We need a wind-up caterpillar for the floor, for young children and for the parents who buy small gifts without batteries. A child winds it by hand and sets it down. It rolls forward, wiggles its jointed body from side to side, flaps two wings and nods its antennae. It must look soft and friendly from every side.

Children will hold it while it runs, bend its body, push its wings and antennae the wrong way, and wind it too far. None of this may break it or need a repair. It is used indoors on hard floors and tables, and gets no upkeep.

It is a cheap toy, so cost matters at every step. The buyer moulds and assembles small plastic toys. Its moulds can have no more than two side movements each. Assembly is by hand at benches with small presses and screwdrivers, and nobody there can be asked to time or adjust a mechanism.

| Target or limit | Value |
|---|---|
| Yearly volume | 200,000 |
| Length, body straight | 155 mm at most |
| Width, wings at their lowest, with anything that sticks out | 80 mm at most |
| Height, antennae at their highest | 85 mm at most |
| Mass | 65 g at most |
| Run on one winding, smooth hard floor | at least 1 m and 6 s |
| Body swing where it is driven | at least 10° each way, at least 7 swings a run |
| Pull on anything a child can grip | 90 N for 10 s, nothing comes off |
| Gaps between moving parts that a finger can reach | under 5 mm throughout the movement |
| Winding past full | no damage |

---

**What one winding has to pay for**

Four movements share one hand-wound spring, so I start with its energy. The front body has room for a barrel of 15.6 mm bore. A strip 3.6 x 0.2 mm in it gives about four turns. Wound solid, the strip is strained by 0.675 %, about 1,390 MPa, so the torque is 1,390 x 3.6 x 0.2² / 6 = 33 N mm. I expect about 21 N mm at half winding, and a stall with about 0.6 turn left. That leaves 3.3 useful turns.

Wheels of 18 mm fit under the body and roll 56.5 mm a turn. If they sat on the first shaft of the train, at 3:1, the toy would go 3.3 x 3 x 56.5 = 560 mm, which is too short. A second stage makes it 7.5:1 and the run 1.4 m. The first shaft, at 3:1, suits the cams: 3.3 x 3 gives ten wiggles.

Unbraked, the spring would push with 21 / 7.5 / 9 = 0.31 N on a toy of about 56 g, and the run would be over in about a second. A branch from the cam shaft therefore drives a governor at 152:1 from the arbor. Its two soft wings spread by 0.2 mm and rub in a drum. I estimate a run of 8 to 9 s.

**A body that bends**

The body has a front part, two middle segments at a pitch of 19.6 mm, and a tail. It is 137 mm long. A third segment would make it 157 mm, over the limit.

I could drive all three joints, but that takes linkage through every segment. Instead I drive only the first and let the others trail, with a roller under the tail to keep its track. An eccentric with 2 mm throw moves a slider fore and aft, and its pin acts 7.5 mm from the joint: atan(2 / 7.5) = 15°.

A rigid pin would break the first time a child bends the body. A hairpin spring round the joint's post therefore straddles the pin and a lug of the segment. It drives stiffly up to 6 N mm and then opens either way.

The wings get a one-sided drive. A light spring presses a crosshead on both wing levers and raises them; a second slider lifts the crosshead and the wings fall by their weight. A wing pushed up leaves the crosshead, one pushed down lifts it off the slider, and at 15° a heel meets the window's edge. The antennae rock on a fork whose moulded bow, 0.9 mm thick, bends when they are pushed.

**Does the cam shaft have enough?**

At half winding it gets 21 / 3 = 7 N mm. While the body is free to swing, the tail spring asks for at most 6 / 7.5 x 2 = 1.6 N mm, the wings about 0.3 x 2 = 0.6, and the antennae about 0.5 x 2 = 1. That is 3.2 N mm even if all peaks coincide. Rolling, at 5 % of the weight, takes about 0.25 N mm at the axle. The rest goes to friction and the brake. With 0.6 turn left the shaft gets only about 4.2 N mm, and the peaks with the rolling, 0.25 x 2.5 = 0.6 here, could take 3.8. Friction then decides where it stalls, which the run test must show. Plain bearings are enough: steel or moulded pivots in acetal, with 0.1 mm of play. The fastest, the governor's, sees about 0.06 MPa x 0.28 m/s = 0.02, and dry acetal bears about 0.1. Every mesh pairs nylon with acetal.

Both cams may go on at any angle, because wings and body needn't keep step. So nobody has to time them.

**Holding on at 90 N**

No friction fit carries the knob's pull. The knob is moulded into three grooves of the arbor, which offer 3 x π/4 x (2² - 1.6²) = 3.4 mm², so the ABS bears 27 MPa. A 4 mm flange on the arbor passes the pull to a buttressed wall of the belly, and a push to the motor's case.

The tail tip has a flange trapped between the tail shells; its 7 x 4 mm neck sees 3.2 MPa. The wings turn on 1.5 mm steel pins. The antennae's cross shaft is trapped between face and nape.

Snap joints would save seven screws, but a pull on the tail runs through each body joint, whose posts hold only while the shells stay shut. I use 2 x 8 tapping screws, and three of them run through the posts on which the body turns, so these need no extra bosses.

**Shells and how they are made**

At this volume the shells are injection moulded in ABS, with 1.3 mm walls to save mass and cycle time. Wings and antennae are moulded in a hard polyurethane elastomer of about 70 Shore D, since in ABS a hard pull would break them. A level seam at 16.5 mm lets motor, roller and tail tip be laid into the lower shells from above. The head parts across instead, so that its two halves close over the antennae. The face needs two slides, for the eye sockets; the thorax cover, the nape and each wing need one. Antenna balls and tail lobes would be too thick if solid, so they are cored.

The motor's three case pieces, the sliders and about half of the gears are acetal; the cams, ratchet and remaining gears are nylon. Tyres and governor rotor are TPE. Cam shaft and axle are headed wire with a collar and stepped ends, so that each pressed part has a shoulder to stop at. The arbor is hardened boron steel because a sideways pull on the knob bends it. Only the screws are catalogue parts. There are no cables.

Overwound, the mainspring's outer hook jumps from one gap in the barrel wall to the next.

**Putting it together**

Gears drop into the case and the partition goes on, its countersinks finding the pointed pivots. Rotor and mainspring are fitted in the open, then the lid is staked. Sliders, cams, wheels and the arbor with its knob follow from outside. The lower shells hang on each other's posts, the motor drops into the belly, and the upper shells are screwed on from the tail forward. The head comes last. The screws can be undone, but the staked motor is replaced whole.

**Check against the brief**

- Length: met, 137 mm.
- Width: met, 72 mm with both wings on their lower stops; the knob reaches 24 mm from the middle.
- Height: met, 76 mm with the antennae upright.
- Mass: about 56 g by estimate; to be weighed.
- Run: 1.4 m and 8 to 9 s by estimate; to be tested.
- Swing: 15° nominal, up to about 2° less with play, and ten swings; the angle is met, the count to be tested.
- Pull of 90 N: to be tested, with the antennae's cross shaft and the arbor in doubt. For an antenna pulled upward, with the stalk back in its slot and leaning on the slot's side, the pull passes 4.2 mm from the 4.1 mm knee: 90 x 4.2 / 6.8 plus 7 MPa of tension gives 62 MPa, and ABS yields at about 42. Pulled crosswise at the ball, the knee would see 90 x 8.9 / 6.8 = 118 MPa, and a wing pulled broadside at its tip about 90 x 29 / 14 = 190 MPa at its root, so in ABS both could break. The polyurethane elastomer folds toward the pull instead of snapping. What remains is tension, 90 / 13.2 = 7 MPa in the stalk and 90 / 18 = 5 MPa in the wing's barrel beside the pin, and it tears at about 40. It costs more, and the hinges and the cross shaft have to be tested in it: the shaft's nearer pivot takes about 79 N of an upward pull, which puts 79 x 3.7 / 7.8 = 37 MPa in the shaft beside its web and 79 x 3.3 / 5.8 = 45 MPa in the key under the fork, so it may tear there or bend out of its seats. It needs a thicker key and shaft, or a steel core. A sideways pull on the knob acts 5 mm outside the flank and puts 90 x 5 / 0.785 = 570 MPa in the arbor where it leans on the flank, and more further in until it gets there. It can still bend, though the flange keeps it in. Pulled upward, it meets nothing until the nape, 1.9 mm higher, and 90 x 14.8 / 0.785 = 1,700 MPa at the case bends it for good; the nape must reach down and close the notch over it. Eyes and antenna caps are held by cement alone, and the tyres by their stretch, so they go into the same test.
- Finger gaps: missed at the grooves of the body and between wings and head. The antenna slots are 4.6 mm wide, and 4.9 mm at the head's seam with their draft; stalks of 4.7 mm would need 5.2 to 5.5 mm, so they are 4.1 mm thick. The knob's rim turns 3 to 4 mm off the flank. Set 10 mm further out it would be easier to grip, but would leave a gap of about 13 mm that never closes; winding has to be tried with the knob this close. The antenna balls stay just under 5 mm off the head. The wings' front edges, where they reach furthest forward, are about 7 mm from it when raised and 14 mm when lowered; the nape needs a collar that stays within 5 mm of them through the whole flap. The grooves between segments are about 5 mm at the flank when straight, and open to about 9 mm and close to about 1 mm in a full bend. The drive gives way at 6 N mm, about 0.4 N out there, but a hand that bends the body can pinch a finger there. The necks, and the rims in which they turn, must be widened to fill the grooves at every angle, at some cost to the round body shape. The first neck already runs close under the rear lugs of the wing pins, so its room there must be checked, and a test house must judge the grooves.
- Overwinding and rough handling: provided for; to be tested.
- Mould limit and no adjusting: met.
- Volume: suits moulding throughout. Cost: not costed. With 57 pieces, bench labour is the price of four movements from one spring. That stays open until pieces, moulds and bench time are priced.

To be done next; the model that follows still has the open grooves and wing gaps, the weak cross shaft and the open notch, and all three points hold up its release:

1. Fill the body grooves and the gaps between wings and head.
2. Strengthen the cross shaft and close the notch over the arbor, then test wings, antennae and knob at 90 N, with their hinges and cross shaft.
3. Try the winding with children.

design.py (build123d, millimetres) builds the pieces and their assembly, and ends with product, the parts list, where each made piece names the folder of its shop programs. Its other words: bodies: what moves as one, the first standing still; joins: how the copies of a body hold; joints: a tree, each at 0 in the pose drawn; stops: copies that meet at the end of a range; loops: pins that close a linkage; couples: gears, screws, belts and cables; followers: pushed along until they touch; rolls: how it runs on the floor; springs: their two ends; order: each copy with the way it comes from, and how far; show: about six seconds of the product at work; along: threaded on before the wire is fixed; bends: pressed aside as the other moves; yearly: how many are made in a year; spec: the ratings, loads, sizes and flows of such a product; drives: what moves each axis. Part 1 of 3:

FILE: design.py
"""Wind-up wiggling caterpillar: a spring motor rolls it along, swings its body, flaps its wings and nods its antennae.

x runs from head to tail, z up, the knob is on the -y side; x = 0 is the seam between face and nape.
"""
import math
from collections import namedtuple
from functools import cache

from build123d import *


# ---------------------------------------------------------------- shells
WALL = 1.3
DRAFT, STUB_DRAFT = 0.6, 1.5  # on ribs, bosses and bores; on short ones
SEAM_Z = 16.5  # the level seam
REVEAL = 0.2  # open width of every seam
TOP_Z = SEAM_Z + REVEAL
ROOT = 0.4  # ribs and bosses end this far under the skin
TAB_H, TAB_REACH, TAB_PLAY = 1.6, 3.4, 0.1  # ribs that reach over a seam and line the shells up
THORAX_TABS, SEGMENT_TABS, TAIL_TABS = (19.5, 28.5), (1.5,), (-3.5,)
HEAD_TAB_Y, HEAD_TAB_Z = 17.4, 31.5
FAR = 60  # beyond every shell

# A rounded body: its middle, five radii, how full it is to front, rear, top and bottom (2 is an ellipse), and how high its two tips lie.
Skin = namedtuple("Skin", "x z front rear half up down full_front full_rear full_up full_down front_tip rear_tip")
HEAD = Skin(0, 40.4, 21, 16.5, 18.4, 22.3, 18, 2.1, 2, 2, 2.5, 8, 0)
CHEST = Skin(0, SEAM_Z, 13.5, 27, 17.2, 22.4, 14.1, 2, 2.5, 2.4, 2.7, 10, 0)
THORAX = Skin(23.5, SEAM_Z, 14.6, 14.8, 17, 16.6, 13.7, 2.4, 2.9, 2, 2.4, 0, 0)
SEGMENT = Skin(0, SEAM_Z, 10.4, 10, 16.9, 17.3, 13.3, 3, 3, 2, 2.4, 0, 0)
TAIL = Skin(0, SEAM_Z, 10.4, 17.3, 17.4, 15.9, 13.8, 3, 2.3, 2, 2.4, 0, -1.5)
WAIST_X, WAIST_LEAN = 15.8, 5  # the seam between nape and thorax cover
TONGUE_X, TONGUE_Y, TONGUE_Z = (15.3, 19), (-2.5, 2.5), (31.8, 34)
CHEEK_Y, CHEEK_T = 3.65, 2  # the nape's ribs on both sides of that tongue

# ---------------------------------------------------------------- body joints
SEGMENT_X, PITCH = 46.9, 19.6
TAIL_X = SEGMENT_X + 2 * PITCH
POST_X = 4.4  # a segment's post, behind its middle
EYE_X = POST_X - PITCH  # its neck's eyes
PIVOTS_X = [SEGMENT_X + EYE_X + k * PITCH for k in range(3)]
SWING, RIM_SWING = 15, 15.5  # the first joint ends where its segment meets the rim of the thorax
NECK_R, NECK_UP, NECK_DOWN = 11.8, 11.2, 9.6
NECK_TOP, NECK_BOTTOM = SEAM_Z + 10.4, SEAM_Z - 8.5  # flats round the eyes
NECK_FRONT, NECK_LOBE_R, NECK_PLAY = 2.2, 4.8, 0.5
RIM_BACK, RIM_LEAN = 2.6, 3  # the opening's rim, behind the post
UPPER_EYE_D, LOWER_EYE_D, THRUST_D, END_PLAY, NECK_LIFT = 4.7, 6.6, 8.2, 0.1, 0.4
RIB = 1.1
STOP_Y, STOP_L = 13.5, 7  # ribs that end a joint's swing
PEG_D, PEG_H, PEG_PLAY, PEG_BOSS_D, PEG_POST_D = 2, 2.5, 0.2, 4.2, 3
SEGMENT_PEGS = [(-5.2, side * 6.6) for side in (-1, 1)]
TAIL_PEGS = [(7.5, side * 9.5) for side in (-1, 1)]

# ---------------------------------------------------------------- screws: tapping screws 2 x 8 for plastics
SCREW_D, SCREW_L, SCREW_HEAD_D, SCREW_HEAD_H = 2, 8, 3.8, 1.6
PILOT_D, CLEAR_D, BOSS_D, WELL_D, TOWER_D, WELL_FLOOR = 1.6, 2.3, 4.2, 4.3, 6.2, 1.2
POST_SEAT_Z, FOOT_SEAT_Z = 14.3, 8
PILOT_TOP_Z = 29.5
TAIL_SCREW_X, HEAD_SCREW_X, HEAD_SCREW_Z = -4, -10, 53
LUG_Z, LUG_FLANGE = (FOOT_SEAT_Z + WELL_FLOOR, FOOT_SEAT_Z + SCREW_L + 0.4), (1.8, 4)  # the nape's two screw lugs, and the flanges that they hang from
BRACKET_Y, BRACKET_Z, BRACKET_T = 15.2, 11.5, 2.8

# ---------------------------------------------------------------- relief on the shells
FOOT_Y, FOOT_Z, FOOT_D, FOOT_FLARE = 10.4, 2.5, 6.6, 15  # front feet
Stub = namedtuple("Stub", "x y z radius length")
SEGMENT_FOOT = Stub(0.8, 10.1, 10.5, 5.2, 7.5)
TAIL_FOOT = Stub(2.4, 9.9, 10.5, 6.1, 9.7)
HAND = Stub(-6.9, 9.5, 18.2, 4.1, 6.2)
HAND_CORE = Stub(-6.9, 9.5, 19.4, 1.7, 4.4)
BIB = [(13.4, 31.5), (11.6, 25.4), (8.4, 21.2), (4.4, 19.2), (0, 18.6)]  # y, z of half its edge
BIB_RIM, BIB_HIGH, BIB_LOW = 1.4, 0.8, 0.4
LENS_AT, LENS_TILT, LENS_CLOCK = (-11.5, 15, 47), 31, 26  # an eye looks this far off sideways, forward and a little up
LENS_D, LENS_CROWN, LENS_RIM, LENS_GAP = 16.8, 0.9, -1.3, 0.15  # heights along its axis
LENS_FLOOR, LENS_BEVEL, SOCKET_WALL, LENS_PEG_D, LENS_PEG_END = -2.5, 33, 1.6, 3, -5.6
HEAD_PEGS = [(side * y, z) for y, z in ((14.6, 19.4), (13.6, 49.5)) for side in (-1, 1)]
HEAD_PEG_D, HEAD_PEG_L, HEAD_PEG_BOSS_D = 1.6, 4, 3.8
CHIN_X, CHIN_Y, CHIN_Z, CHIN_W = -8.4, (-4, 0, 4), (14.9, 18.8), 1.8  # hooks of the face that reach down behind the belly's wall
NOTCH_W = 2.8  # for the arbor
GRIP, CEMENT = 0.06, 0.05  # interference of the fork on its key, play of cemented pegs

# ---------------------------------------------------------------- tail tip and roller
TIP_Z, TIP_ROOT_X = 14.5, 17.4
LOBE_X, LOBE_Y, LOBE_R, LOBE_ROOT_R, LOBE_SPLAY = 7.4, 4.7, 5.3, 4.3, 18
TIP_NECK = (2.8, 7, 4)  # length, width, height
TIP_FLANGE = (1.4, 10, 6.2)
TIP_SEAT_X = TIP_ROOT_X - TIP_NECK[0] + 0.2  # the flat on which that flange bears
LOBE_POCKET_X, LOBE_POCKET_W, LOBE_POCKET_L, LOBE_POCKET_TOP = -1.5, 4.6, 8.6, 2.4  # the lobes are cored from below
ROLLER_X, ROLLER_D, ROLLER_W, ROLLER_PIN_D, ROLLER_PIN_L = 6.3, 13, 3.6, 2, 8
ROLLER_WEB, ROLLER_RIB_Y, ROLLER_RIB_L = 1.4, 2.8, 5

# ---------------------------------------------------------------- spring motor
# Its pieces are drawn as seen from the knob: x to the rear, y up, z toward the knob, the arbor at the origin.
ARBOR_X, ARBOR_Z = 4.6, 13.8
AXLE_X, WHEEL_D = 17.5, 18
SHAFT_D, HUB_BORE_D = 2, 1.92  # hubs are pressed over straight knurls
END_D, CAM_BORE_D, WHEEL_BORE_D = 1.6, 1.54, 1.58  # cams and wheels go on stepped ends, up to a shoulder and flush with the tip
COLLAR_D, COLLAR_H, COLLAR_HOLE_D = 2.6, 0.8, 2.9  # cam gear and axle pinion are pressed up to a collar, which lies in the partition
PIVOT_D, PIVOT_POINT, SPINDLE_D = 1.5, 0.45, 2
BEARING_PLAY = 0.1  # the motor's moulds hold 0.02 on pivots and holes
SHAFT_HOLE_D, PIVOT_HOLE_D = SHAFT_D + BEARING_PLAY, PIVOT_D + BEARING_PLAY
GATE_NOTCH_W, GATE_NOTCH_H = 1.4, 0.4  # a gate's stub stays below the face that runs
CASE_OUT, CASE_IN, CASE_WALL = 7.2, 6, 1
# Two flat feet stand in a notch of the belly's ribs; the thorax cover bears on a shoulder over the axle, the nape on the crown.
CRADLE_Y, CRADLE_Z, CRADLE_RIBS = 6.3, 12.5, [(-6, 10), (23.2, 4)]  # x, length
PRONG_H, SEAT_PLAY, CRADLE_ROOM, CRADLE_TIE_X = 1.8, 0.05, 0.3, 24.4
FRONT_FOOT, REAR_FOOT = ((-7.5, -4.5), (CRADLE_Z, 14.9)), ((20, 23.4), (CRADLE_Z, 14))  # x and z in the toy
SHOULDER, CROWN = ((17.4, 19.6), (20.6, 24.2)), ((7.5, 10.5), (33.4, 35.6))
HOLD_DOWN_H = 3.4
SIDE_STOP_X, SIDE_STOP_Y, SIDE_STOP_L = 5, 7.35, 10  # ribs just under the arbor, which hold the case sideways and take a push on the knob
PARTITION_Z = (0.6, 1.8)
PIVOT_TOP_Z = PARTITION_Z[1] + PIVOT_POINT
UPPER, MIDDLE, LOWER = (-2.1, 0.4), (-3.9, -2.4), (-5.7, -4.2)  # the three layers of gears
THIRD_WHEEL_Z = (UPPER[0], UPPER[0] + 1.3)
FLOOR_Z = -CASE_IN + END_PLAY

Teeth = namedtuple("Teeth", "module count shift addendum dedendum")
PRESSURE_ANGLE, BACKLASH, SHIFT = 20, 0.15, 0.4  # backlash and shift in modules
# The wheels have long teeth: with all play taken up, each mesh keeps a contact ratio over 1.15.
MAIN_WHEEL, SLOW_WHEEL, CAM_WHEEL = (Teeth(0.4, count, -SHIFT, 1.1, 1.25) for count in (36, 30, 31))
SECOND_WHEEL, THIRD_WHEEL = (Teeth(0.3, count, -SHIFT, 1.25, 1.25) for count in (35, 34))
SLOW_PINION, MID_PINION, FAST_PINION = (Teeth(module, count, SHIFT, 0.9, 1.45) for module, count in ((0.4, 12), (0.4, 9), (0.3, 9)))


def polar(radius, angle, about=(0, 0)):
    return about[0] + radius * math.cos(math.radians(angle)), about[1] + radius * math.sin(math.radians(angle))


def bearing_of(a, b):
    return math.degrees(math.atan2(b[1] - a[1], b[0] - a[0]))


def centres(wheel, pinion):
    return wheel.module * (wheel.count + pinion.count) / 2


def tip_radius(teeth):
    return teeth.module * (teeth.count / 2 + teeth.shift + teeth.addendum)


def apex(a, b, from_a, from_b):
    """The point left of a-b at the two given distances."""
    base = math.dist(a, b)
    return polar(from_a, bearing_of(a, b) + math.degrees(math.acos((from_a**2 + base**2 - from_b**2) / (2 * from_a * base))), a)


ARBOR = (0, 0)
AXLE = (AXLE_X - ARBOR_X, WHEEL_D / 2 - ARBOR_Z)
DRIVE = apex(ARBOR, AXLE, centres(MAIN_WHEEL, SLOW_PINION), centres(SLOW_WHEEL, SLOW_PINION))
CAM_WAY, SECOND_WAY, THIRD_WAY, GOVERNOR_WAY = 77, 190, 91, 22  # where each spindle lies from the one that drives it
CAM = polar(centres(MAIN_WHEEL, SLOW_PINION), CAM_WAY)
SECOND = polar(centres(CAM_WHEEL, MID_PINION), SECOND_WAY, CAM)
THIRD = polar(centres(SECOND_WHEEL, FAST_PINION), THIRD_WAY, SECOND)
GOVERNOR = polar(centres(THIRD_WHEEL, FAST_PINION), GOVERNOR_WAY, THIRD)
CAM_X, CAM_Z = ARBOR_X + CAM[0], ARBOR_Z + CAM[1]
CASE_PEGS = [(-9.5, 1.1), (8, -5.4), (10.3, 11.1), (6.3, 16.8)]
CASE_PEG_D, CASE_BOSS_D, CASE_SOCKET_D, CASE_EAR_R = 2, 2.8, 4.1, 2.4
CASE_PEG_PLAY, STAKE_D, STAKE_H = 0.05, 3.1, 0.7  # the pegs are heat-staked flush, since the tail slider runs over them
GEAR_ROOM, AXLE_EAR_R, AXLE_ROOM_D = 0.3, 2.3, 6.4
MAIN_HUB_D, MAIN_JOURNAL_D, SLEEVE_D = 4.8, 3.8, 3.6
RATCHET_TEETH, RATCHET_R, RATCHET_STEP, RATCHET_FLOOR_Z = 12, 5, 0.45, -1.2
PAWLS, PAWL_ARC, PAWL_R, PAWL_T, PAWL_ROOT, PAWL_FILLET = 3, 95, 4, 0.8, 14, 0.4  # a click strains a pawl by 1.7 % at its root
PAWL_PRESS = 0.15  # the pawls are moulded so much wider than their ring
CORE_D, CORE_LEAD = 5.6, 0.4  # the ratchet's hub, on which the spring winds
POCKET_R, POCKET_ARC = 1.5, 50  # the blind pocket in it for the spring's hook: its floor, its opening
STRIP_T, STRIP_W, COILS, COIL_R, COIL_PITCH = 0.2, 3.6, 16, 2.9, 0.28  # drawn part wound; it has 13.6 coils run down and 17.5 wound solid
EYE_GRIP = 0.2  # the first coil is formed so much under its radius, and hugs the hub
WOUND_STRAIN = 0.00675  # the same all along the strip when it is wound solid
HOOK_R, HOOK_BEND, HOOK_L, OUTER_HOOK_BEND, OUTER_HOOK_L = 0.9, 115, 0.25, 100, 0.5
NOSE_R = HOOK_R - STRIP_T / 2 - 0.02  # each hook lies round such a nose
SPRING_Z = 1.9
BARREL_R, BARREL_WALL = 7.8, 0.9
HOOK_GAPS, HOOK_GAP_W = 2, 1.9  # overwound, the outer hook is pulled out of its gap and drops into the next
HOOK_WAY = 120  # where the first gap and both hooks lie; the gaps keep off pegs and shafts
DRUM_R, ROTOR_R, ROTOR_Z, ROTOR_HUB_D, ROTOR_FLAT = 4.3, 4.1, (2, 5.6), 3, 0.5
ROTOR_ARM_T, ROTOR_WEIGHT_T, ROTOR_STRETCH = 0.6, 1.8, 0.2  # the governor's two wings, of 60 Shore A; its hub's grip
ROTOR_ARM_R, ROTOR_WEIGHT_ARC = 3.6, (40, 142)  # each weight lies from and to so many degrees behind its spoke
ARBOR_ENDS = (-7, 23)  # so short that no finger fits between knob and flank
KNOB_D, KNOB_L, KNOB_FACE_Y, KNOB_RIBS, KNOB_RIB_D, KNOB_HUB_L = 10.8, 4.4, 24.2, 18, 1.2, 6.2
ARBOR_GROOVE_D, ARBOR_GROOVE_W, ARBOR_GROOVES_Z = 1.6, 0.7, (18.9, 20.2, 21.5)  # the knob is moulded into these, which hold it against a pull
FLANGE_D, FLANGE_LEVELS = 4, (7.35, 8.35)  # the arbor's flange: a push puts it on the spring case, a pull on the belly's keeper
KEEPER_Y, KEEPER_T, KEEPER_L, KEEPER_Z = 8.5, 1.8, 5.2, 15.8
BUTTRESSES = [(3.2, 11.2), (6.8, 15.6)]  # x, top; the front one stays under the nape's bracket
TYRE_Y, TYRE_W, TYRE_T, TYRE_STRETCH = 9.7, 2.3, 1.4, 0.35
WHEEL_FLANGE, WHEEL_HUB_D, WHEEL_HUB_Y, WHEEL_ROOM = 0.9, 4.2, 7.5, 0.5

# ---------------------------------------------------------------- cams and sliders
THROW, TAIL_CAM_D, WING_CAM_D = 2, 7.4, 8.2
CAM_LEVELS, CRANK_PIN_D, CRANK_PIN_END = (8.6, 10.8), 2, 12.4
CAM_HUB_D, CAM_HUB_LEVEL = 3.2, 7.35  # a cam's hub reaches through its slider, and guides it
SLIDER_LEVELS, LEDGE_TOP, LEDGE_T, LEDGE_L, PLAY = (7.3, 8.5), 10.1, 0.8, 4.8, 0.2
YOKE_W, STUD_D, STUD_WALL = 5.8, 2.4, 1
WING_STUD, TAIL_STUD = (3.5, -10), (9.5, -3.9)  # from the cam shaft
TAIL_LEVER, TAIL_PIN_D, TAIL_PIN_Z, TAIL_ARM_Z = 7.5, 2, 12.6, (17.2, 19.7)
WING_ARM_Z, FINGER_X, FINGER_H, FINGER_END = (18.6, 22.8), (21.3, 22.5), 1.5, 1.2  # the wing slider's arm, and its finger under the crosshead
ARM_RIB_X, ARM_RIB_Z, ARM_RIB_LEVEL = 7.3, (19.6, 22.1), 9.5  # stiffens that arm, between cam and wheel

# ---------------------------------------------------------------- overload springs
# Tail: a hairpin spring round the first post straddles the slider's pin and a lug of the neck. It drives stiffly up to 6 N mm,
# and opens either way when the body is bent by hand: 13 N mm and 1100 MPa from stop to stop, which is 1.8 N on the pin.
HAIRPIN_WIRE, HAIRPIN_R, HAIRPIN_TURNS, HAIRPIN_PITCH, HAIRPIN_PRELOAD = 0.5, 3.65, 2, 0.6, 25  # preload in degrees
HAIRPIN_BEND_R, HAIRPIN_REACH, HAIRPIN_Z = 0.75, 9.2, 13.8
NECK_LUG_W, NECK_LUG_Y, NECK_LUG_LEAD, HAIRPIN_SEAT_D = 2.1, (4.4, 5.8), 0.7, 8.6
COIL_RIB_X, COIL_RIB_Z = 3.85, 15.5  # two ribs of the upper shell keep its coil down
# Wings: a light spring pushes the crosshead down on their levers and so raises them; the slider lifts it, and they fall by their weight.
# A wing that is pressed down lifts it off the slider, and one that is pushed up leaves it: no more than 0.3 N reaches the cam.
CROSSHEAD_X, CROSSHEAD_W, CROSSHEAD_Z, CROSSHEAD_HALF, CROSSHEAD_T = 24.6, 3.6, (19, 24), 5.3, 1.3
GUIDE_W, GUIDE_PLAY, GUIDE_Z = 1.6, 0.25, (18.2, 31.6)  # the square post of the thorax cover on which it slides
WING_SPRING_WIRE, WING_SPRING_D, WING_SPRING_COILS, WING_SPRING_FREE = 0.2, 3.3, 12, 12
WING_SPRING_L = GUIDE_Z[1] - CROSSHEAD_Z[1]

# ---------------------------------------------------------------- wings
WING_X, WING_Y, WING_Z, WING_TILT, WING_T = 25, 10.1, 26.4, 33.5, 2.8
WING_ROOT_W, WING_ROOT_H, WING_EDGE_R = 9.6, 3.2, 1.2
WING_EDGE = [(7.6, 10.5), (10.2, 18.5), (10.7, 24), (8.3, 30.6), (0.4, 34), (-7, 31), (-9.5, 24.5), (-9, 18.5), (-6.9, 10.5)]  # x, height; from the rear round the tip
WING_DOTS = [(-1.4, 30.4, 1.6), (2.6, 28.8, 2), (-3.8, 26, 1.4), (0.4, 23.2, 1.5), (5, 20.8, 2.4), (-2, 17.4, 1.9),
             (-6, 19, 1.2), (0.8, 11, 1.3), (3.4, 7.4, 1.6), (-1.4, 6.4, 1.3)]  # x, height, diameter
WING_VEINS = [[(-5, 10.6), (0.4, 14.3), (5.9, 11)], [(-2.4, 10.4), (1, 12.4), (5, 9.8)]]
DOT_H, VEIN_W, VEIN_H = 0.4, 0.7, 0.3
BARREL_D, HINGE_PIN_D, HINGE_PIN_L, HINGE_PIN_X = 3.6, 1.5, 14, 17.6
HINGE_HOLE_D, PIN_STOP_X = 1.48, 15.2  # the pins are knurled where they sit in the front lugs
HINGE_LUG_W, HINGE_LUG_L = 5.8, 4
BULKHEAD_X, BULKHEAD_Z, BULKHEAD_L, BULKHEAD_FEET_Y = 18.7, 25.4, 18, (5, 7)  # ties the left lugs to the right ones; its two feet hold the motor down
FRAME_Y, FRAME_Z = 10.4, 19  # the ribs that carry it on down both flanks, over the wheels
LEVER_L, LEVER_ANGLE, LEVER_T, LEVER_ROOT_T, LEVER_W, LEVER_END_D = 7, 38, 1.3, 3.1, 3.6, 2.8
WINDOW_Y, WINDOW_PLAY = 9.2, 0.3  # its inner edge; room round the hinge
FLAP_STOP = 15  # the cam swings a wing 13 degrees each way; just beyond, a heel on either face meets the window's edge
HEEL_W, HEEL_BLEND, SILL_HEEL, TOP_HEEL = 8.4, 5, (1.1, 2.4), (2, 4)  # from and to, along that edge
CROSSHEAD_TRAVEL = LEVER_L * math.sin(math.radians(FLAP_STOP)) / math.cos(math.radians(LEVER_ANGLE))

# ---------------------------------------------------------------- antennae
NOD_Z, NOD_POSE = 38.7, -15
STALK_D, STALK_ROOT_D, STALK_ROOT_Y, STALK_SPLAY, STALK_L = 4.1, 3.9, 3.2, 11.2, 23.5  # thickest at the knee, where a pull on the ball bends it
FLARE = [(0, STALK_D), (0.35, 4.9), (0.62, 6.4)]  # from a stalk's knee toward the middle of its ball: part of the way, diameter
BALL_AT, BALL_D = (-3.2, 10.7, 31.9), 11.5
BALL_BORE_D, CAP_X, SPIGOT_L = 7.2, 3.3, 2.4  # each ball is cored from behind and capped
SLOT_AT, SLOT_X, SLOT_W = 22.5, (-8.3, 2.7), 4.6  # along the stalk; its ends; its width, which with draft stays under 5 to keep fingers out
NOD_SHAFT_D, NOD_KEY, NOD_SHOULDER = 4.3, (3, 3.4), 13.5
GUSSET, GUSSET_T = [(10.6, 0), (10.6, 3.6), (6.5, 6.2)], 2.4  # y, z of half the web that stiffens the cross shaft
NOD_PIN_D, NOD_PIN_END, NOD_RIB_Y, NOD_RIB_H = 2.7, 15.3, 14.3, 7.4
FORK_LEVELS, FORK_HUB_D, FORK_PRONG, FORK_REACH, FORK_TRAVEL = (11, 12.2), 6.8, 1.2, 3, 4.2
BOW_R, BOW_T, BOW_W, BOW_ARC, BOW_ROOT_T, BOW_FILLET, FORK_STEM_W = 5.1, 0.9, 2.2, (80, 300), 1.6, 0.5, 2.2  # the springy bow from the fork's hub to its stem


# ================================================================ shapes that several pieces share
def slope(angle):
    return math.tan(math.radians(angle))


def rounded(angle, fullness):
    """A point of the unit superellipse."""
    c, s = polar(1, angle)
    radius = (abs(c) ** fullness + abs(s) ** fullness) ** (-1 / fullness)
    return radius * c, radius * s


def hoop(body, inset, x, size=1, tip=0):
    """A cross section of a body, shrunk toward its tip."""
    points = []
    for angle in range(-90, 270, 10):
        above = 0 < angle < 180
        across, high = rounded(angle, body.full_up if above else body.full_down)
        points.append(Vector(x, size * across * (body.half - inset), body.z + tip * (1 - size) + size * high * ((body.up if above else body.down) - inset)))
    return Wire([Edge.make_spline(points, periodic=True, parameters=list(range(len(points) + 1)))])


@cache
def skin(body, inset=0):
    """A body's solid, lofted through its hoops; inset gives the room inside it."""
    hoops = []
    for angle in (1, 4, *range(10, 171, 10), 176, 179):
        reach, fullness, tip = (body.front, body.full_front, body.front_tip) if angle < 90 else (body.rear, body.full_rear, body.rear_tip)
        along, size = rounded(angle, fullness)
        hoops.append(hoop(body, inset, body.x - along * (reach - inset), size, tip))
    return Solid.make_loft(hoops)


@cache
def skins(*bodies, inset=0):
    return skin(bodies[0], inset).fuse(*(skin(body, inset) for body in bodies[1:]))


def block(x=(-FAR, FAR), y=(-FAR, FAR), z=(-FAR, 2 * FAR)):
    (x0, x1), (y0, y1), (z0, z1) = sorted(x), sorted(y), sorted(z)
    return Solid.make_box(x1 - x0, y1 - y0, z1 - z0, Plane(origin=(x0, y0, z0)))


def rod(start, end, d, draft=0.0):
    """A round of diameter d at start, which widens toward end by the draft."""
    way = Vector(end) - Vector(start)
    plane = Plane(origin=start, z_dir=way)
    return Solid.make_cone(d / 2, d / 2 + way.length * slope(draft), way.length, plane) if draft else Solid.make_cylinder(d / 2, way.length, plane)


def upright(at, z0, z1, d, draft=0.0):
    return rod((*at, z0), (*at, z1), d, draft)


def lead_in(mouth, way, d, size=0.3):
    """The chamfer at the mouth of a bore that runs along way."""
    way = Vector(way)
    return rod(Vector(mouth) + way * (size + 0.1), Vector(mouth) - way * 0.1, d - 0.2, 45)


def pin(start, end, d, size=0.3):
    """A peg with a chamfered end."""
    way = (Vector(end) - Vector(start)).normalized()
    neck = Vector(end) - way * size
    return rod(start, neck, d).fuse(rod(neck, end, d, -45))


def rib(tip, way, width, thickness, height):
    """A drafted rib. tip: the middle of its free edge; way: toward its root; width lies along x, or along z for a rib along x."""
    way, grow = Vector(way), 2 * height * slope(DRAFT)
    root = Plane(origin=Vector(tip) + way * height, x_dir=(0, 0, 1) if way.X else (1, 0, 0), z_dir=-way)
    return Solid.extrude_taper(Face.make_rect(width + grow, thickness + grow, root), -way * height, DRAFT)


def spheroid(stub, way, side=1, inset=0):
    """A foot or hand: half an egg that points along way, and its other half inside the shell."""
    with BuildPart() as egg:
        with BuildSketch(Plane.XZ):
            Ellipse(stub.radius - inset, stub.length - inset)
            split(bisect_by=Plane.YZ)
        revolve(axis=Axis.Z)
    return Plane(origin=(stub.x, side * stub.y, stub.z), x_dir=(0, -side, 0), z_dir=way).location * egg.solid()


@cache
def plan(body, inset):
    """A body's outline at the level seam."""
    return (skin(body, inset) & block(z=(-FAR, SEAM_Z))).faces().filter_by(Plane.XY).sort_by(Axis.Z)[-1]


def tabs(body, places):
    """Ribs on a lower shell's flanks, whose tips stand inside the upper shell."""
    room = (skin(body, ROOT) & half(-1)).fuse(skin(body, WALL + TAB_PLAY))
    return [rib((x, side * body.half, SEAM_Z + TAB_H), (0, 0, -1), RIB, 2 * TAB_REACH, 12) & room for x in places for side in (-1, 1)]


def half(side):
    """All that lies above (1) or below (-1) the level seam."""
    return block(x=(-FAR, 2 * FAR), z=(TOP_Z, 2 * FAR) if side > 0 else (-FAR, SEAM_Z))


@cache
def neck(x, inset=0):
    """The ball by which a segment turns in the one ahead."""
    with BuildPart() as ball:
        with BuildSketch(Plane.XZ):
            with BuildLine():
                EllipticalCenterArc((0, SEAM_Z), NECK_R - inset, NECK_UP - inset, start_angle=0, arc_size=90)
                Line((0, SEAM_Z + NECK_UP - inset), (0, SEAM_Z - NECK_DOWN + inset))
                EllipticalCenterArc((0, SEAM_Z), NECK_R - inset, NECK_DOWN - inset, start_angle=270, arc_size=90)
            make_face()
        revolve(axis=Axis.Z)
        add(block(z=(NECK_BOTTOM + inset, NECK_TOP - inset)), mode=Mode.INTERSECT)
    return Location((x, 0, 0), (0, 0, 180)) * ball.solid()


def ahead_of_neck(side):
    """What is cut from a neck's front, leaving a lobe round each eye."""
    with BuildPart() as cut:
        add(block(x=(-FAR, EYE_X), z=(SEAM_Z - 1, SEAM_Z + 12)))
        with BuildSketch(Plane.XY.offset(SEAM_Z - 1)):
            with Locations((EYE_X - NECK_FRONT, 0)):
                Rectangle(FAR, 3 * FAR, align=(Align.MIN, Align.CENTER))
            with Locations((EYE_X, 0)):
                Circle(NECK_LOBE_R)
        extrude(amount=13, taper=DRAFT, mode=Mode.SUBTRACT)
    return cut.part if side > 0 else cut.part.mirror(Plane.XY.offset(SEAM_Z))


def behind_rim(post_x, side):
    """What is cut from a shell's rear to open it for the next neck."""
    return Location((post_x + RIM_BACK, 0, SEAM_Z), (0, side * RIM_LEAN, 0)) * block(x=(0, FAR), y=(-25, 25), z=(-25, 25))


def end_pad(x, side):
    """Fills a shell's rear end behind x."""
    return (Location((x, 0, SEAM_Z), (0, -side * DRAFT, 0)) * block(x=(0, 10), y=(-25, 25), z=(-25, 25))) & half(side)


def rim_flange(post_x, side):
    """Backs the rim of that opening, which would else run out to a feather edge."""
    return end_pad(post_x + RIM_BACK - RIB, side)


def behind_waist(gap=0):
    return Location((WAIST_X + gap, 0, SEAM_Z), (0, WAIST_LEAN, 0)) * block(x=(0, FAR))


@cache
def hollow(*bodies):
    return skins(*bodies).cut(skins(*bodies, inset=WALL))


@cache
def hollow_with_neck(body):
    return skin(body).fuse(neck(EYE_X)).cut(skin(body, WALL).fuse(neck(EYE_X, WALL)))


def tower(at, seat_z):
    """The hollow post in which a screw's head sits."""
    top = seat_z + WELL_FLOOR
    return upright(at, top - 0.3, 0, TOWER_D, DRAFT).fuse(upright(at, top - 0.3, top, TOWER_D, -45))


def well(at, seat_z):
    return upright(at, seat_z, -1, WELL_D, DRAFT).fuse(upright(at, seat_z, seat_z + WELL_FLOOR, CLEAR_D))


def boss(at):
    return upright(at, POST_SEAT_Z + WELL_FLOOR, 36, BOSS_D, DRAFT)


def pilot(at):
    z = POST_SEAT_Z + WELL_FLOOR
    return upright(at, z, PILOT_TOP_Z, PILOT_D, -DRAFT).fuse(lead_in((*at, z), (0, 0, 1), PILOT_D))


def lower_post(x):
    """The post through a neck's lower eye, with the shoulder that carries the neck."""
    return [tower((x, 0), POST_SEAT_Z), upright((x, 0), NECK_BOTTOM - END_PLAY, 0, THRUST_D, DRAFT)]


def upper_post(x, rib_l=THRUST_D):
    """The screw boss through a neck's upper eye, with the rib that holds the neck down."""
    return [boss((x, 0)), rib((x, 0, NECK_TOP + NECK_LIFT), (0, 0, 1), RIB, rib_l, 9)]


def peg_posts(places, side):
    return [upright(at, SEAM_Z, SEAM_Z + side * 18, PEG_POST_D if side > 0 else PEG_BOSS_D, DRAFT) for at in places]


def pegs(places):
    return [pin((*at, SEAM_Z), (*at, SEAM_Z - PEG_H), PEG_D) for at in places]


def peg_holes(places):
    return [upright(at, SEAM_Z, SEAM_Z - 9, PEG_D + PEG_PLAY, -DRAFT).fuse(lead_in((*at, SEAM_Z), (0, 0, -1), PEG_D + PEG_PLAY)) for at in places]


@cache
def case_outline(inset=0):
    """The motor's outline: a belt laid round its wheels and pegs."""
    room = GEAR_ROOM + CASE_WALL
    circles = [(ARBOR, tip_radius(MAIN_WHEEL) + room), (AXLE, AXLE_EAR_R), (GOVERNOR, DRUM_R + CASE_WALL + END_PLAY),
               (DRIVE, tip_radius(SLOW_WHEEL) + room), (CAM, tip_radius(CAM_WHEEL) + room),
               (SECOND, tip_radius(SECOND_WHEEL) + room), (THIRD, tip_radius(THIRD_WHEEL) + room),
               *((at, CASE_EAR_R) for at in CASE_PEGS)]
    outermost = [max(circles, key=lambda c: c[1] + c[0][0] * polar(1, a)[0] + c[0][1] * polar(1, a)[1]) for a in range(0, 360, 6)]
    touched = list(dict.fromkeys(outermost))
    pairs = list(zip(touched, touched[1:] + touched[:1]))
    normals = [bearing_of(a, b) - math.degrees(math.acos((ra - rb) / math.dist(a, b))) for (a, ra), (b, rb) in pairs]
    edges = []
    for k, ((a, ra), (b, rb)) in enumerate(pairs):
        came, leaves = normals[k - 1], normals[k]
        edges.append(Edge.make_three_point_arc(*(polar(ra - inset, angle, a) for angle in (came, came + (leaves - came) % 360 / 2, leaves))))
        edges.append(Edge.make_line(polar(ra - inset, leaves, a), polar(rb - inset, leaves, b)))
    return Face(Wire(edges))


def motor_place(at=ARBOR, z=0, turn=0):
    """Where a piece of the motor stands in the toy."""
    return Location((ARBOR_X + at[0], -z, ARBOR_Z + at[1]), (90, 0, turn))


def case_lugs(z0, z1):
    """The feet, shoulder and crown on a case half's outline. They widen from z0 to z1 by the draft, and are full size over the cradle."""
    less = 2 * (CASE_OUT - CRADLE_Y + RIB / 2) * slope(DRAFT)
    return [rib((sum(x) / 2 - ARBOR_X, sum(z) / 2 - ARBOR_Z, z0), (0, 0, math.copysign(1, z1 - z0)), x[1] - x[0] - less, z[1] - z[0] - less, abs(z1 - z0))
            for x, z in (FRONT_FOOT, REAR_FOOT, SHOULDER, CROWN)]


def motor_room():
    """What is cut from the cradle: room round the case, and the notch for its feet, with a lead-in at each end."""
    front, rear, top = FRONT_FOOT[0][0] - SEAT_PLAY, REAR_FOOT[0][1] + SEAT_PLAY, CRADLE_Z + PRONG_H
    with BuildPart() as room:
        add(motor_place(z=-10) * Solid.extrude(case_outline(-CRADLE_ROOM), (0, 0, 20)))
        split(bisect_by=Plane.XY.offset(CRADLE_Z), keep=Keep.BOTTOM)
        with BuildSketch(Plane.XZ):
            Polygon((front, CRADLE_Z), (rear, CRADLE_Z), (rear, top - 0.6), (rear + 1, top + 0.4), (front - 1, top + 0.4), (front, top - 0.6), align=None)
        extrude(amount=10, both=True)
    return room.part


# ================================================================ front body
FRONT_FEET = [(0, side * FOOT_Y) for side in (-1, 1)]
HEAD_SCREW = Vector(HEAD_SCREW_X, 0, HEAD_SCREW_Z)


def front_foot(at):
    with BuildPart() as foot:
        add(upright(at, FOOT_Z, 10, FOOT_D, FOOT_FLARE))
        fillet(foot.edges().sort_by(Axis.Z)[0], 0.8)
        add(skin(CHEST, WALL - ROOT), mode=Mode.SUBTRACT)
    return foot.part


def arbor_notch():
    return block((ARBOR_X - NOTCH_W / 2, ARBOR_X + NOTCH_W / 2), (-FAR, -14), (ARBOR_Z - SHAFT_D / 2 - PLAY, FAR))


def side_stop(side, length=SIDE_STOP_L):
    corner = Vector(SIDE_STOP_X, side * SIDE_STOP_Y, CRADLE_Z)
    stop = rib(corner + (0, side * length / 2, 0), (0, 0, -1), RIB, length, 11)
    return stop.cut(Location(corner, (45, 0, 0)) * block(x=(-RIB, RIB), y=(-0.4, 0.4), z=(-0.4, 0.4)))


def keeper():
    """The notched wall outside the arbor's flange, with two buttresses to the flank."""
    with BuildPart() as wall:
        add([side_stop(-1, KEEPER_T), rib((SIDE_STOP_X, -KEEPER_Y - KEEPER_T / 2, KEEPER_Z), (0, 0, -1), KEEPER_L, KEEPER_T, 14)])
        add([rib((x, -KEEPER_Y - (KEEPER_T + SIDE_STOP_L) / 2, top), (0, 0, -1), RIB, SIDE_STOP_L, top - 2) for x, top in BUTTRESSES])
        with BuildSketch(Plane.XZ):
            with Locations((ARBOR_X, ARBOR_Z + 2)):
                SlotCenterToCenter(4, SHAFT_D + 2 * PLAY, rotation=90)
        extrude(amount=KEEPER_Y + KEEPER_T + 0.1, mode=Mode.SUBTRACT)
        with BuildSketch(Plane.YZ):  # room for the flange, and lead-ins for it and for the case
            low = ARBOR_Z - FLANGE_D / 2 - PLAY
            Polygon((0, low - 1), (0, KEEPER_Z + 0.1), (-KEEPER_Y - 0.5, KEEPER_Z + 0.1), (-KEEPER_Y, KEEPER_Z - 0.6), (-KEEPER_Y, low), (1 - KEEPER_Y, low - 1), align=None)
        extrude(amount=2 * SIDE_STOP_X, dir=(1, 0, 0), mode=Mode.SUBTRACT)
    return wall.part


def make_belly():
    with BuildPart() as belly:
        add([rib((x, side * CRADLE_Y, CRADLE_Z + PRONG_H), (0, 0, -1), length, RIB, 13) for x, length in CRADLE_RIBS for side in (-1, 1)])
        add(rib((CRADLE_TIE_X, 0, CRADLE_Z - 1), (0, 0, -1), RIB, 2 * CRADLE_Y, 10))
        add(motor_room(), mode=Mode.SUBTRACT)
        add([*(tower(at, FOOT_SEAT_Z) for at in FRONT_FEET), *lower_post(PIVOTS_X[0]), rim_flange(PIVOTS_X[0], -1), keeper(), side_stop(1)])
        add(skins(CHEST, THORAX, inset=ROOT), mode=Mode.INTERSECT)
        add(hollow(CHEST, THORAX) & half(-1))
        add([front_foot(at) for at in FRONT_FEET])
        add(tabs(THORAX, THORAX_TABS))
        add([well(at, FOOT_SEAT_Z) for at in FRONT_FEET] + [well((PIVOTS_X[0], 0), POST_SEAT_Z)], mode=Mode.SUBTRACT)
        add([behind_rim(PIVOTS_X[0], -1), neck(PIVOTS_X[0], -NECK_PLAY) & block(x=(PIVOTS_X[0] + 0.5, FAR)).cut(*lower_post(PIVOTS_X[0]))], mode=Mode.SUBTRACT)
        with BuildSketch() as wheel_slots:
            inner, outer = WHEEL_HUB_Y - 0.1, TYRE_Y + TYRE_W + WHEEL_ROOM
            with Locations(*((AXLE_X, side * (inner + outer) / 2) for side in (-1, 1))):
                RectangleRounded(WHEEL_D + 2 * WHEEL_ROOM, outer - inner, 0.6)
        extrude(wheel_slots.sketch, amount=SEAM_Z - 2, mode=Mode.SUBTRACT)
        add(arbor_notch(), mode=Mode.SUBTRACT)
    return belly.part


def wing_windows():
    """Each sill slopes up and out, along the way by which the wing goes in."""
    sill = polar(BARREL_D / 2 + WINDOW_PLAY, LEVER_ANGLE - 90, (WING_Y, WING_Z))
    inner, outer = (polar((y - sill[0]) / math.cos(math.radians(LEVER_ANGLE)), LEVER_ANGLE, sill) for y in (WINDOW_Y, THORAX.half))
    with BuildPart() as windows:
        with BuildSketch(Plane.YZ.offset(WING_X)):
            Polygon(inner, outer, (THORAX.half, HEAD.z), (WINDOW_Y, HEAD.z), align=None)
            mirror(about=Plane.YZ)
        extrude(amount=WING_ROOT_W / 2 + WINDOW_PLAY, both=True)
    return windows.solids()


def hinge_holes(start=WAIST_X):
    return [rod((start, side * WING_Y, WING_Z), (HINGE_PIN_X + HINGE_PIN_L, side * WING_Y, WING_Z), HINGE_HOLE_D) for side in (-1, 1)]


def tapered_tip(middle, way, width, thickness, height):
    """The lead-in on the end of a post or lug."""
    return Solid.extrude_taper(Face.make_rect(width, thickness, Plane(origin=middle, x_dir=(1, 0, 0), z_dir=way)), Vector(way) * height, 30)


def bulkhead():
    wall = rib((BULKHEAD_X, 0, SHOULDER[1][1] + SEAT_PLAY), (0, 0, 1), RIB, BULKHEAD_L, 11)
    inner, outer = BULKHEAD_FEET_Y
    return wall.cut(*(block(y=span, z=(0, BULKHEAD_Z)) for span in ((-FAR, -outer), (-inner, inner), (outer, FAR))))


def frame_ribs():
    return [rib((BULKHEAD_X, side * (FRAME_Y + THORAX.half) / 2, FRAME_Z), (0, 0, 1), RIB, THORAX.half - FRAME_Y, BULKHEAD_Z - FRAME_Z) for side in (-1, 1)]


def guide_post():
    """Guides the crosshead and its spring, which sits on the pad at its root."""
    tip = (CROSSHEAD_X, 0, GUIDE_Z[0])
    return [rib(tip, (0, 0, 1), GUIDE_W, GUIDE_W, 15), tapered_tip(tip, (0, 0, -1), GUIDE_W, GUIDE_W, 0.7), upright(tip[:2], GUIDE_Z[1], HEAD.z, WING_SPRING_D + 2 * PLAY)]


def make_thorax_cover():
    reach = WING_ROOT_W / 2 + WINDOW_PLAY
    with BuildPart() as cover:
        add([*upper_post(PIVOTS_X[0], BULKHEAD_L), rim_flange(PIVOTS_X[0], 1), bulkhead(), *frame_ribs(), *guide_post()])
        for side in (-1, 1):  # lugs for the wings' pins
            for x0, x1 in ((HINGE_PIN_X, WING_X - reach), (WING_X + reach, WING_X + reach + HINGE_LUG_L)):
                add(rib(((x0 + x1) / 2, side * (WING_Y + 1), WING_Z + 1 - HINGE_LUG_W / 2), (0, 0, 1), x1 - x0 - 0.1, HINGE_LUG_W, 8).cut(neck(PIVOTS_X[0], -NECK_PLAY + 0.1)))
        add(skins(CHEST, THORAX, inset=ROOT), mode=Mode.INTERSECT)
        add(hollow(CHEST, THORAX) & half(1))
        add(behind_waist(REVEAL), mode=Mode.INTERSECT)
        add(block(TONGUE_X, TONGUE_Y, TONGUE_Z))  # tongue under the nape
        add([behind_rim(PIVOTS_X[0], 1), neck(PIVOTS_X[0], -NECK_PLAY) & block(x=(PIVOTS_X[0] + 0.7, FAR)).cut(boss((PIVOTS_X[0], 0)))], mode=Mode.SUBTRACT)
        add([pilot((PIVOTS_X[0], 0)), *wing_windows(), *hinge_holes()], mode=Mode.SUBTRACT)
    return cover.part


def antenna_slots():
    with BuildPart() as slots:
        for side in (-1, 1):
            way = Vector(0, *reversed(polar(1, side * STALK_SPLAY)))
            with BuildSketch(Plane(origin=Vector(sum(SLOT_X) / 2, side * STALK_ROOT_Y, NOD_Z) + way * SLOT_AT, x_dir=(1, 0, 0), z_dir=way)):
                SlotOverall(SLOT_X[1] - SLOT_X[0], SLOT_W)
                front, seam = (SLOT_X[0] - SLOT_X[1] + SLOT_W) / 2, -sum(SLOT_X) / 2
                flared = SLOT_W / 2 + (seam - front) * slope(STUB_DRAFT)
                Polygon((front, -SLOT_W / 2), (seam, -flared), (seam, flared), (front, SLOT_W / 2), align=None)
            extrude(amount=5, both=True)
    return slots.part


def head_tabs():
    """Ribs in the nape, whose tips stand inside the face."""
    room = (skin(HEAD, ROOT) & block(x=(0, FAR))).fuse(skin(HEAD, WALL + TAB_PLAY))
    return [rib((-TAB_H, side * HEAD_TAB_Y, HEAD_TAB_Z), (1, 0, 0), RIB, 2 * TAB_REACH, 12) & room for side in (-1, 1)]


def above_rim(way):
    """What lies above the lower rim of the face (-1) or the nape (1); the rim rises a little from their seam, as draft."""
    return Location((0, 0, TOP_Z), (0, -way * DRAFT, 0)) * block(z=(0, FAR))


def nod_ribs(way):
    """Ribs whose notches trap the antennae's pivots, and webs that tie them to the wall."""
    ribs = [rib((0, side * NOD_RIB_Y, NOD_Z), (way, 0, 0), NOD_RIB_H, RIB, 16) for side in (-1, 1)]
    return ribs + [rib((way * 2 * REVEAL, side * (NOD_RIB_Y + 2.5), NOD_Z - NOD_RIB_H / 2 + 0.8), (way, 0, 0), RIB, 5, 15) for side in (-1, 1)]


def nod_seats():
    return rod((0, -NOD_PIN_END, NOD_Z), (0, NOD_PIN_END, NOD_Z), NOD_PIN_D + PLAY)


def bib_prism(inset=0):
    with BuildPart() as prism:
        with BuildSketch(Plane.YZ):
            with BuildLine():
                edge = [(y * (1 - inset / BIB[0][0]), BIB[0][1] - (BIB[0][1] - z) * (1 - inset / (BIB[0][1] - BIB[-1][1]))) for y, z in BIB]
                curve = Spline(*edge, *[(-y, z) for y, z in edge[-2::-1]])
                Polyline(curve @ 1, (0, HEAD.z), curve @ 0)
            make_face()
        extrude(amount=-20)
    return prism.part


def belly_room(gap):
    """The belly's outline, run straight down: the hands reach over it."""
    return Pos(0, 0, 2) * Solid.extrude(plan(CHEST, -gap), (0, 0, -SEAM_Z - 2))


def hand_cores():
    return [spheroid(HAND_CORE, (-1, 0, 0), side) for side in (-1, 1)]


def lens_place(side):
    """An eye's frame: z runs out along its peg, and it looks toward x."""
    forward, up = polar(1, LENS_CLOCK)
    return Plane(origin=(LENS_AT[0], side * LENS_AT[1], LENS_AT[2]), x_dir=(-forward, 0, up), z_dir=(0, side, 0)).location


LENS_FOOT_R = LENS_D / 2 - (LENS_RIM - LENS_FLOOR) * slope(LENS_BEVEL)


def eye_socket(side):
    dish = Rot(0, LENS_TILT, 0) * upright((0, 0), LENS_FLOOR, LENS_CROWN, 2 * (LENS_FOOT_R + LENS_GAP), LENS_BEVEL)
    return lens_place(side) * dish.fuse(upright((0, 0), LENS_PEG_END - 1, 0, LENS_PEG_D + CEMENT))


def chin_hooks():
    room = (skin(CHEST, ROOT) & above_rim(-1)).fuse(skin(CHEST, WALL + TAB_PLAY))
    return [block((-FAR, CHIN_X), (y - CHIN_W / 2, y + CHIN_W / 2), CHIN_Z) & room for y in CHIN_Y]


def make_face_shell():
    with BuildPart() as face:
        add(nod_ribs(-1))
        add(rod(HEAD_SCREW, (-HEAD.front, 0, HEAD_SCREW_Z), BOSS_D, STUB_DRAFT))
        add([rod((0, *at), (-HEAD.front, *at), HEAD_PEG_BOSS_D, STUB_DRAFT) for at in HEAD_PEGS])
        for side in (-1, 1):  # pads behind the eye sockets
            add(lens_place(side) * Rot(0, LENS_TILT, 0) * upright((0, 0), LENS_FLOOR - SOCKET_WALL, LENS_CROWN, 1.5 * LENS_D) & block(x=(-FAR, -REVEAL)))
        add(skins(HEAD, CHEST, inset=ROOT), mode=Mode.INTERSECT)
        with BuildPart():
            add(skins(HEAD, CHEST) & block(x=(-FAR, -REVEAL)))
            add(skin(CHEST, -BIB_HIGH) & bib_prism().cut(bib_prism(BIB_RIM)))
            add(skin(CHEST, -BIB_LOW) & bib_prism(BIB_RIM / 2))
            add(above_rim(-1), mode=Mode.INTERSECT)
            add([spheroid(HAND, (-1, 0, 0), side).cut(belly_room(0.1).cut(above_rim(-1))) for side in (-1, 1)])
            add(skins(HEAD, CHEST, inset=WALL), mode=Mode.SUBTRACT)
        add(chin_hooks())
        add([rod(HEAD_SCREW, HEAD_SCREW - (SCREW_L - WELL_FLOOR + 1, 0, 0), PILOT_D, -DRAFT), lead_in(HEAD_SCREW, (-1, 0, 0), PILOT_D)], mode=Mode.SUBTRACT)
        add([antenna_slots(), nod_seats(), *hand_cores(), eye_socket(-1), eye_socket(1)], mode=Mode.SUBTRACT)
        add([pin((0, *at), (HEAD_PEG_L, *at), HEAD_PEG_D) for at in HEAD_PEGS])
    return face.part


def head_well():
    seat = HEAD_SCREW + (WELL_FLOOR, 0, 0)
    return rod(seat, (HEAD.rear, 0, HEAD_SCREW_Z), WELL_D, DRAFT).fuse(rod(HEAD_SCREW, seat, CLEAR_D))


def lug_pilots():
    return [upright(at, *LUG_Z, PILOT_D).fuse(lead_in((*at, LUG_Z[0]), (0, 0, 1), PILOT_D)) for at in FRONT_FEET]


def make_nape():
    with BuildPart() as nape:
        add(nod_ribs(1))
        add(rod(HEAD_SCREW, (HEAD.rear, 0, HEAD_SCREW_Z), TOWER_D, DRAFT))
        add([rod((0, *at), (WAIST_X + 2, *at), HEAD_PEG_BOSS_D, DRAFT) for at in HEAD_PEGS])
        for side in (-1, 1):  # ribs that carry the screw lugs, hold the motor down, stop the hinge pins and flank the tongue
            add(rib((0, side * BRACKET_Y, TOP_Z + 0.4), (1, 0, 0), *LUG_FLANGE, WAIST_X + 2))
            add(rib((CROWN[0][0], side * CRADLE_Y, CROWN[1][1] + SEAT_PLAY + HOLD_DOWN_H / 2), (1, 0, 0), HOLD_DOWN_H, RIB, 10))
            add(rib((PIN_STOP_X, side * (WING_Y + 1.5), WING_Z), (1, 0, 0), 2 * HINGE_PIN_D, 5, 4))
            add(rib((TONGUE_X[0], side * CHEEK_Y, TONGUE_Z[1]), (1, 0, 0), 2 * (TONGUE_Z[1] - TONGUE_Z[0]), CHEEK_T, 4))
        add(skins(HEAD, CHEST, inset=ROOT), mode=Mode.INTERSECT)
        add(hollow(HEAD, CHEST) & block(x=(0, FAR)))
        add(above_rim(1), mode=Mode.INTERSECT)
        add(behind_waist(), mode=Mode.SUBTRACT)
        add(head_tabs())
        with BuildSketch(Plane.YZ) as brackets:
            with BuildLine():
                Polyline((FOOT_Y + 1, BRACKET_Z), (BRACKET_Y - 1.2, BRACKET_Z), (BRACKET_Y, BRACKET_Z + 2.5), (BRACKET_Y, TOP_Z + 0.5),
                         (BRACKET_Y - 2.2, TOP_Z + 0.5), (FOOT_Y + 1, LUG_Z[1]), close=True)
            make_face()
            mirror(about=Plane.YZ)
        extrude(brackets.sketch, amount=BRACKET_T, dir=(1, 0, 0))
        add([upright(at, *LUG_Z, BOSS_D) for at in FRONT_FEET])
        add([head_well(), *lug_pilots(), antenna_slots(), nod_seats()], mode=Mode.SUBTRACT)
        for at in HEAD_PEGS:
            add([rod((0, *at), (HEAD_PEG_L + 0.5, *at), HEAD_PEG_D + PEG_PLAY, -DRAFT), lead_in((0, *at), (1, 0, 0), HEAD_PEG_D + PEG_PLAY, 0.2)], mode=Mode.SUBTRACT)
    return nape.part

def make_eye():
    """A domed button, pegged and cemented into its socket; the pupil is printed."""
    with BuildPart() as eye:
        with BuildSketch(Rot(0, LENS_TILT, 0) * Plane.XZ.location) as profile:
            with BuildLine():
                crown = TangentArc((0, LENS_CROWN), (LENS_D / 2, LENS_RIM), tangent=(1, 0))
                back = TangentArc((0, LENS_CROWN - SOCKET_WALL), (LENS_FOOT_R - RIB, LENS_FLOOR), tangent=(1, 0))
                Polyline(crown @ 1, (LENS_FOOT_R, LENS_FLOOR), back @ 1)
                Line(crown @ 0, back @ 0)
            make_face()
        revolve(profile.sketch, axis=Axis.Z.located(Rot(0, LENS_TILT, 0)))
        add(pin((0, 0, -0.1), (0, 0, LENS_PEG_END), LENS_PEG_D))
    return eye.part


# ================================================================ segments and tail
def stubs(stub, inset=0):
    return [spheroid(stub, (0, 0, -1), side, inset) for side in (-1, 1)]


def lower_shell(body, foot):
    """A lower shell with its neck and two hollow feet."""
    with BuildPart() as shell:
        add([skin(body), neck(EYE_X), *stubs(foot)])
        add([skin(body, WALL).fuse(neck(EYE_X, WALL), *stubs(foot, WALL))], mode=Mode.SUBTRACT)
        add(half(-1), mode=Mode.INTERSECT)
    return shell.part


def hairpin_seat():
    """The collar on which the tail spring's coil lies, and the lug that its legs straddle."""
    seat, (inner, outer) = HAIRPIN_Z - HAIRPIN_WIRE / 2, NECK_LUG_Y
    top = (EYE_X, -(inner + outer) / 2, SEAM_Z - NECK_LUG_LEAD)
    with BuildPart() as lug:
        add([upright((EYE_X, 0), seat, 0, HAIRPIN_SEAT_D, DRAFT), rib((EYE_X, -outer / 2, seat), (0, 0, -1), NECK_LUG_W, outer, 6)])
        with BuildSketch(Plane.XY.offset(seat)):
            with Locations(top[:2]):
                Rectangle(NECK_LUG_W, outer - inner)
        extrude(amount=top[2] - seat)
        add(tapered_tip(top, (0, 0, 1), NECK_LUG_W, outer - inner, NECK_LUG_LEAD))
        add(neck(EYE_X, ROOT), mode=Mode.INTERSECT)
    return lug.part


def make_segment_bottom():
    with BuildPart() as shell:
        add([*lower_post(POST_X), *peg_posts(SEGMENT_PEGS, -1), rim_flange(POST_X, -1)])
        add(skin(SEGMENT, ROOT), mode=Mode.INTERSECT)
        add(hairpin_seat())
        add(lower_shell(SEGMENT, SEGMENT_FOOT))
        add(tabs(SEGMENT, SEGMENT_TABS))
        add([ahead_of_neck(-1), behind_rim(POST_X, -1), neck(POST_X, -NECK_PLAY) & block(x=(POST_X + 0.5, FAR)).cut(*lower_post(POST_X))], mode=Mode.SUBTRACT)
        add([upright((EYE_X, 0), NECK_BOTTOM - 1, SEAM_Z, LOWER_EYE_D, DRAFT), well((POST_X, 0), POST_SEAT_Z), *peg_holes(SEGMENT_PEGS)], mode=Mode.SUBTRACT)
    return shell.part


def make_segment_top():
    with BuildPart() as shell:
        add([*upper_post(POST_X), *peg_posts(SEGMENT_PEGS, 1), rim_flange(POST_X, 1)])
        for side in (-1, 1):  # stops for the next neck
            add(Location((POST_X, 0, 0), (0, 0, side * SWING)) * rib((-NECK_FRONT - RIB / 2, side * STOP_Y, TOP_Z), (0, 0, 1), RIB, STOP_L, 16))
        add(skin(SEGMENT, ROOT), mode=Mode.INTERSECT)
        add(hollow_with_neck(SEGMENT) & half(1))
        add([ahead_of_neck(1), behind_rim(POST_X, 1), neck(POST_X, -NECK_PLAY) & block(x=(POST_X + 0.7, FAR)).cut(boss((POST_X, 0)))], mode=Mode.SUBTRACT)
        add([upright((EYE_X, 0), SEAM_Z, FAR, UPPER_EYE_D), pilot((POST_X, 0))], mode=Mode.SUBTRACT)
        add(pegs(SEGMENT_PEGS))
        add([rib((EYE_X + way * COIL_RIB_X, 0, COIL_RIB_Z), (0, 0, 1), RIB, NECK_LUG_W, NECK_TOP - ROOT - COIL_RIB_Z) for way in (-1, 1)])
    return shell.part


ROLLER_RIB_Z = (ROLLER_D + ROLLER_PIN_D) / 2 + 0.05


def tip_notch():
    return block((TIP_ROOT_X - 5, FAR), (-(TIP_NECK[1] + PLAY) / 2, (TIP_NECK[1] + PLAY) / 2), (TIP_Z - (TIP_NECK[2] + PLAY) / 2, FAR))


def make_tail_bottom():
    with BuildPart() as shell:
        add([tower((TAIL_SCREW_X, 0), POST_SEAT_Z), *peg_posts(TAIL_PEGS, -1), end_pad(TIP_SEAT_X, -1)])
        add([rib((ROLLER_X, side * ROLLER_RIB_Y, ROLLER_RIB_Z), (0, 0, -1), ROLLER_RIB_L, RIB, 6) for side in (-1, 1)])
        add(skin(TAIL, ROOT).fuse(*stubs(TAIL_FOOT, ROOT)), mode=Mode.INTERSECT)
        add(lower_shell(TAIL, TAIL_FOOT))
        add(tabs(TAIL, TAIL_TABS))
        add([ahead_of_neck(-1), upright((EYE_X, 0), 0, SEAM_Z, LOWER_EYE_D), well((TAIL_SCREW_X, 0), POST_SEAT_Z), *peg_holes(TAIL_PEGS), tip_notch()], mode=Mode.SUBTRACT)
        with BuildSketch() as roller_slot:
            with Locations((ROLLER_X, 0)):
                RectangleRounded(ROLLER_D + 0.8, ROLLER_W + 0.6, 0.5)
        extrude(roller_slot.sketch, amount=ROLLER_D, mode=Mode.SUBTRACT)
        with BuildSketch(Plane.XZ) as notches:
            with Locations((ROLLER_X, ROLLER_D / 2 + 1 - PLAY)):
                SlotCenterToCenter(2, ROLLER_PIN_D + PLAY, rotation=90)
        extrude(notches.sketch, amount=ROLLER_PIN_L / 2 + PLAY, both=True, mode=Mode.SUBTRACT)
    return shell.part


def make_tail_top():
    with BuildPart() as shell:
        add([boss((TAIL_SCREW_X, 0)), *peg_posts(TAIL_PEGS, 1), end_pad(TIP_SEAT_X, 1)])
        add([rib((ROLLER_X, side * ROLLER_RIB_Y, ROLLER_RIB_Z), (0, 0, 1), ROLLER_RIB_L, RIB, 26) for side in (-1, 1)])  # they bear on the roller's pins
        add(rib((ROLLER_X, 0, ROLLER_D + 1), (0, 0, 1), RIB, 2 * ROLLER_RIB_Y, 20))
        add(skin(TAIL, ROOT), mode=Mode.INTERSECT)
        add(hollow_with_neck(TAIL) & half(1))
        add([ahead_of_neck(1), upright((EYE_X, 0), SEAM_Z, FAR, UPPER_EYE_D), pilot((TAIL_SCREW_X, 0))], mode=Mode.SUBTRACT)
        add(pegs(TAIL_PEGS))
    return shell.part


def lobe_pockets():
    with BuildPart() as pockets:
        for side in (-1, 1):
            with BuildSketch(Location((LOBE_X, side * LOBE_Y, -LOBE_R), (0, 0, side * LOBE_SPLAY))):
                with Locations((LOBE_POCKET_X, 0)):
                    SlotOverall(LOBE_POCKET_L, LOBE_POCKET_W)
            extrude(amount=LOBE_R + LOBE_POCKET_TOP, taper=1)
        fillet(pockets.edges().group_by(Axis.Z)[-1], 1)
    return pockets.part


def make_tail_tip():
    """Two lobes; the origin is the middle of their root."""
    with BuildPart() as tip:
        for side in (-1, 1):
            with BuildSketch(Location((LOBE_X, side * LOBE_Y, 0), (0, 0, side * LOBE_SPLAY))) as profile:
                with BuildLine():
                    flank = math.degrees(math.atan2(LOBE_R - LOBE_ROOT_R, LOBE_X))
                    cap = CenterArc((0, 0), LOBE_R, 0, 90 + flank)
                    Polyline(cap @ 1, polar(LOBE_X + 2, 180 + flank, tuple(cap @ 1)), (-LOBE_X - 2, 0), cap @ 0)
                make_face()
            revolve(profile.sketch, axis=Axis((LOBE_X, side * LOBE_Y, 0), (*polar(1, side * LOBE_SPLAY), 0)))
        split(bisect_by=Plane.YZ)
        add(lobe_pockets(), mode=Mode.SUBTRACT)
        with Locations((-TIP_NECK[0] / 2, 0, 0)):
            Box(*TIP_NECK)
        with Locations((-TIP_NECK[0] - TIP_FLANGE[0] / 2, 0, 0)):
            Box(*TIP_FLANGE)
    return tip.part
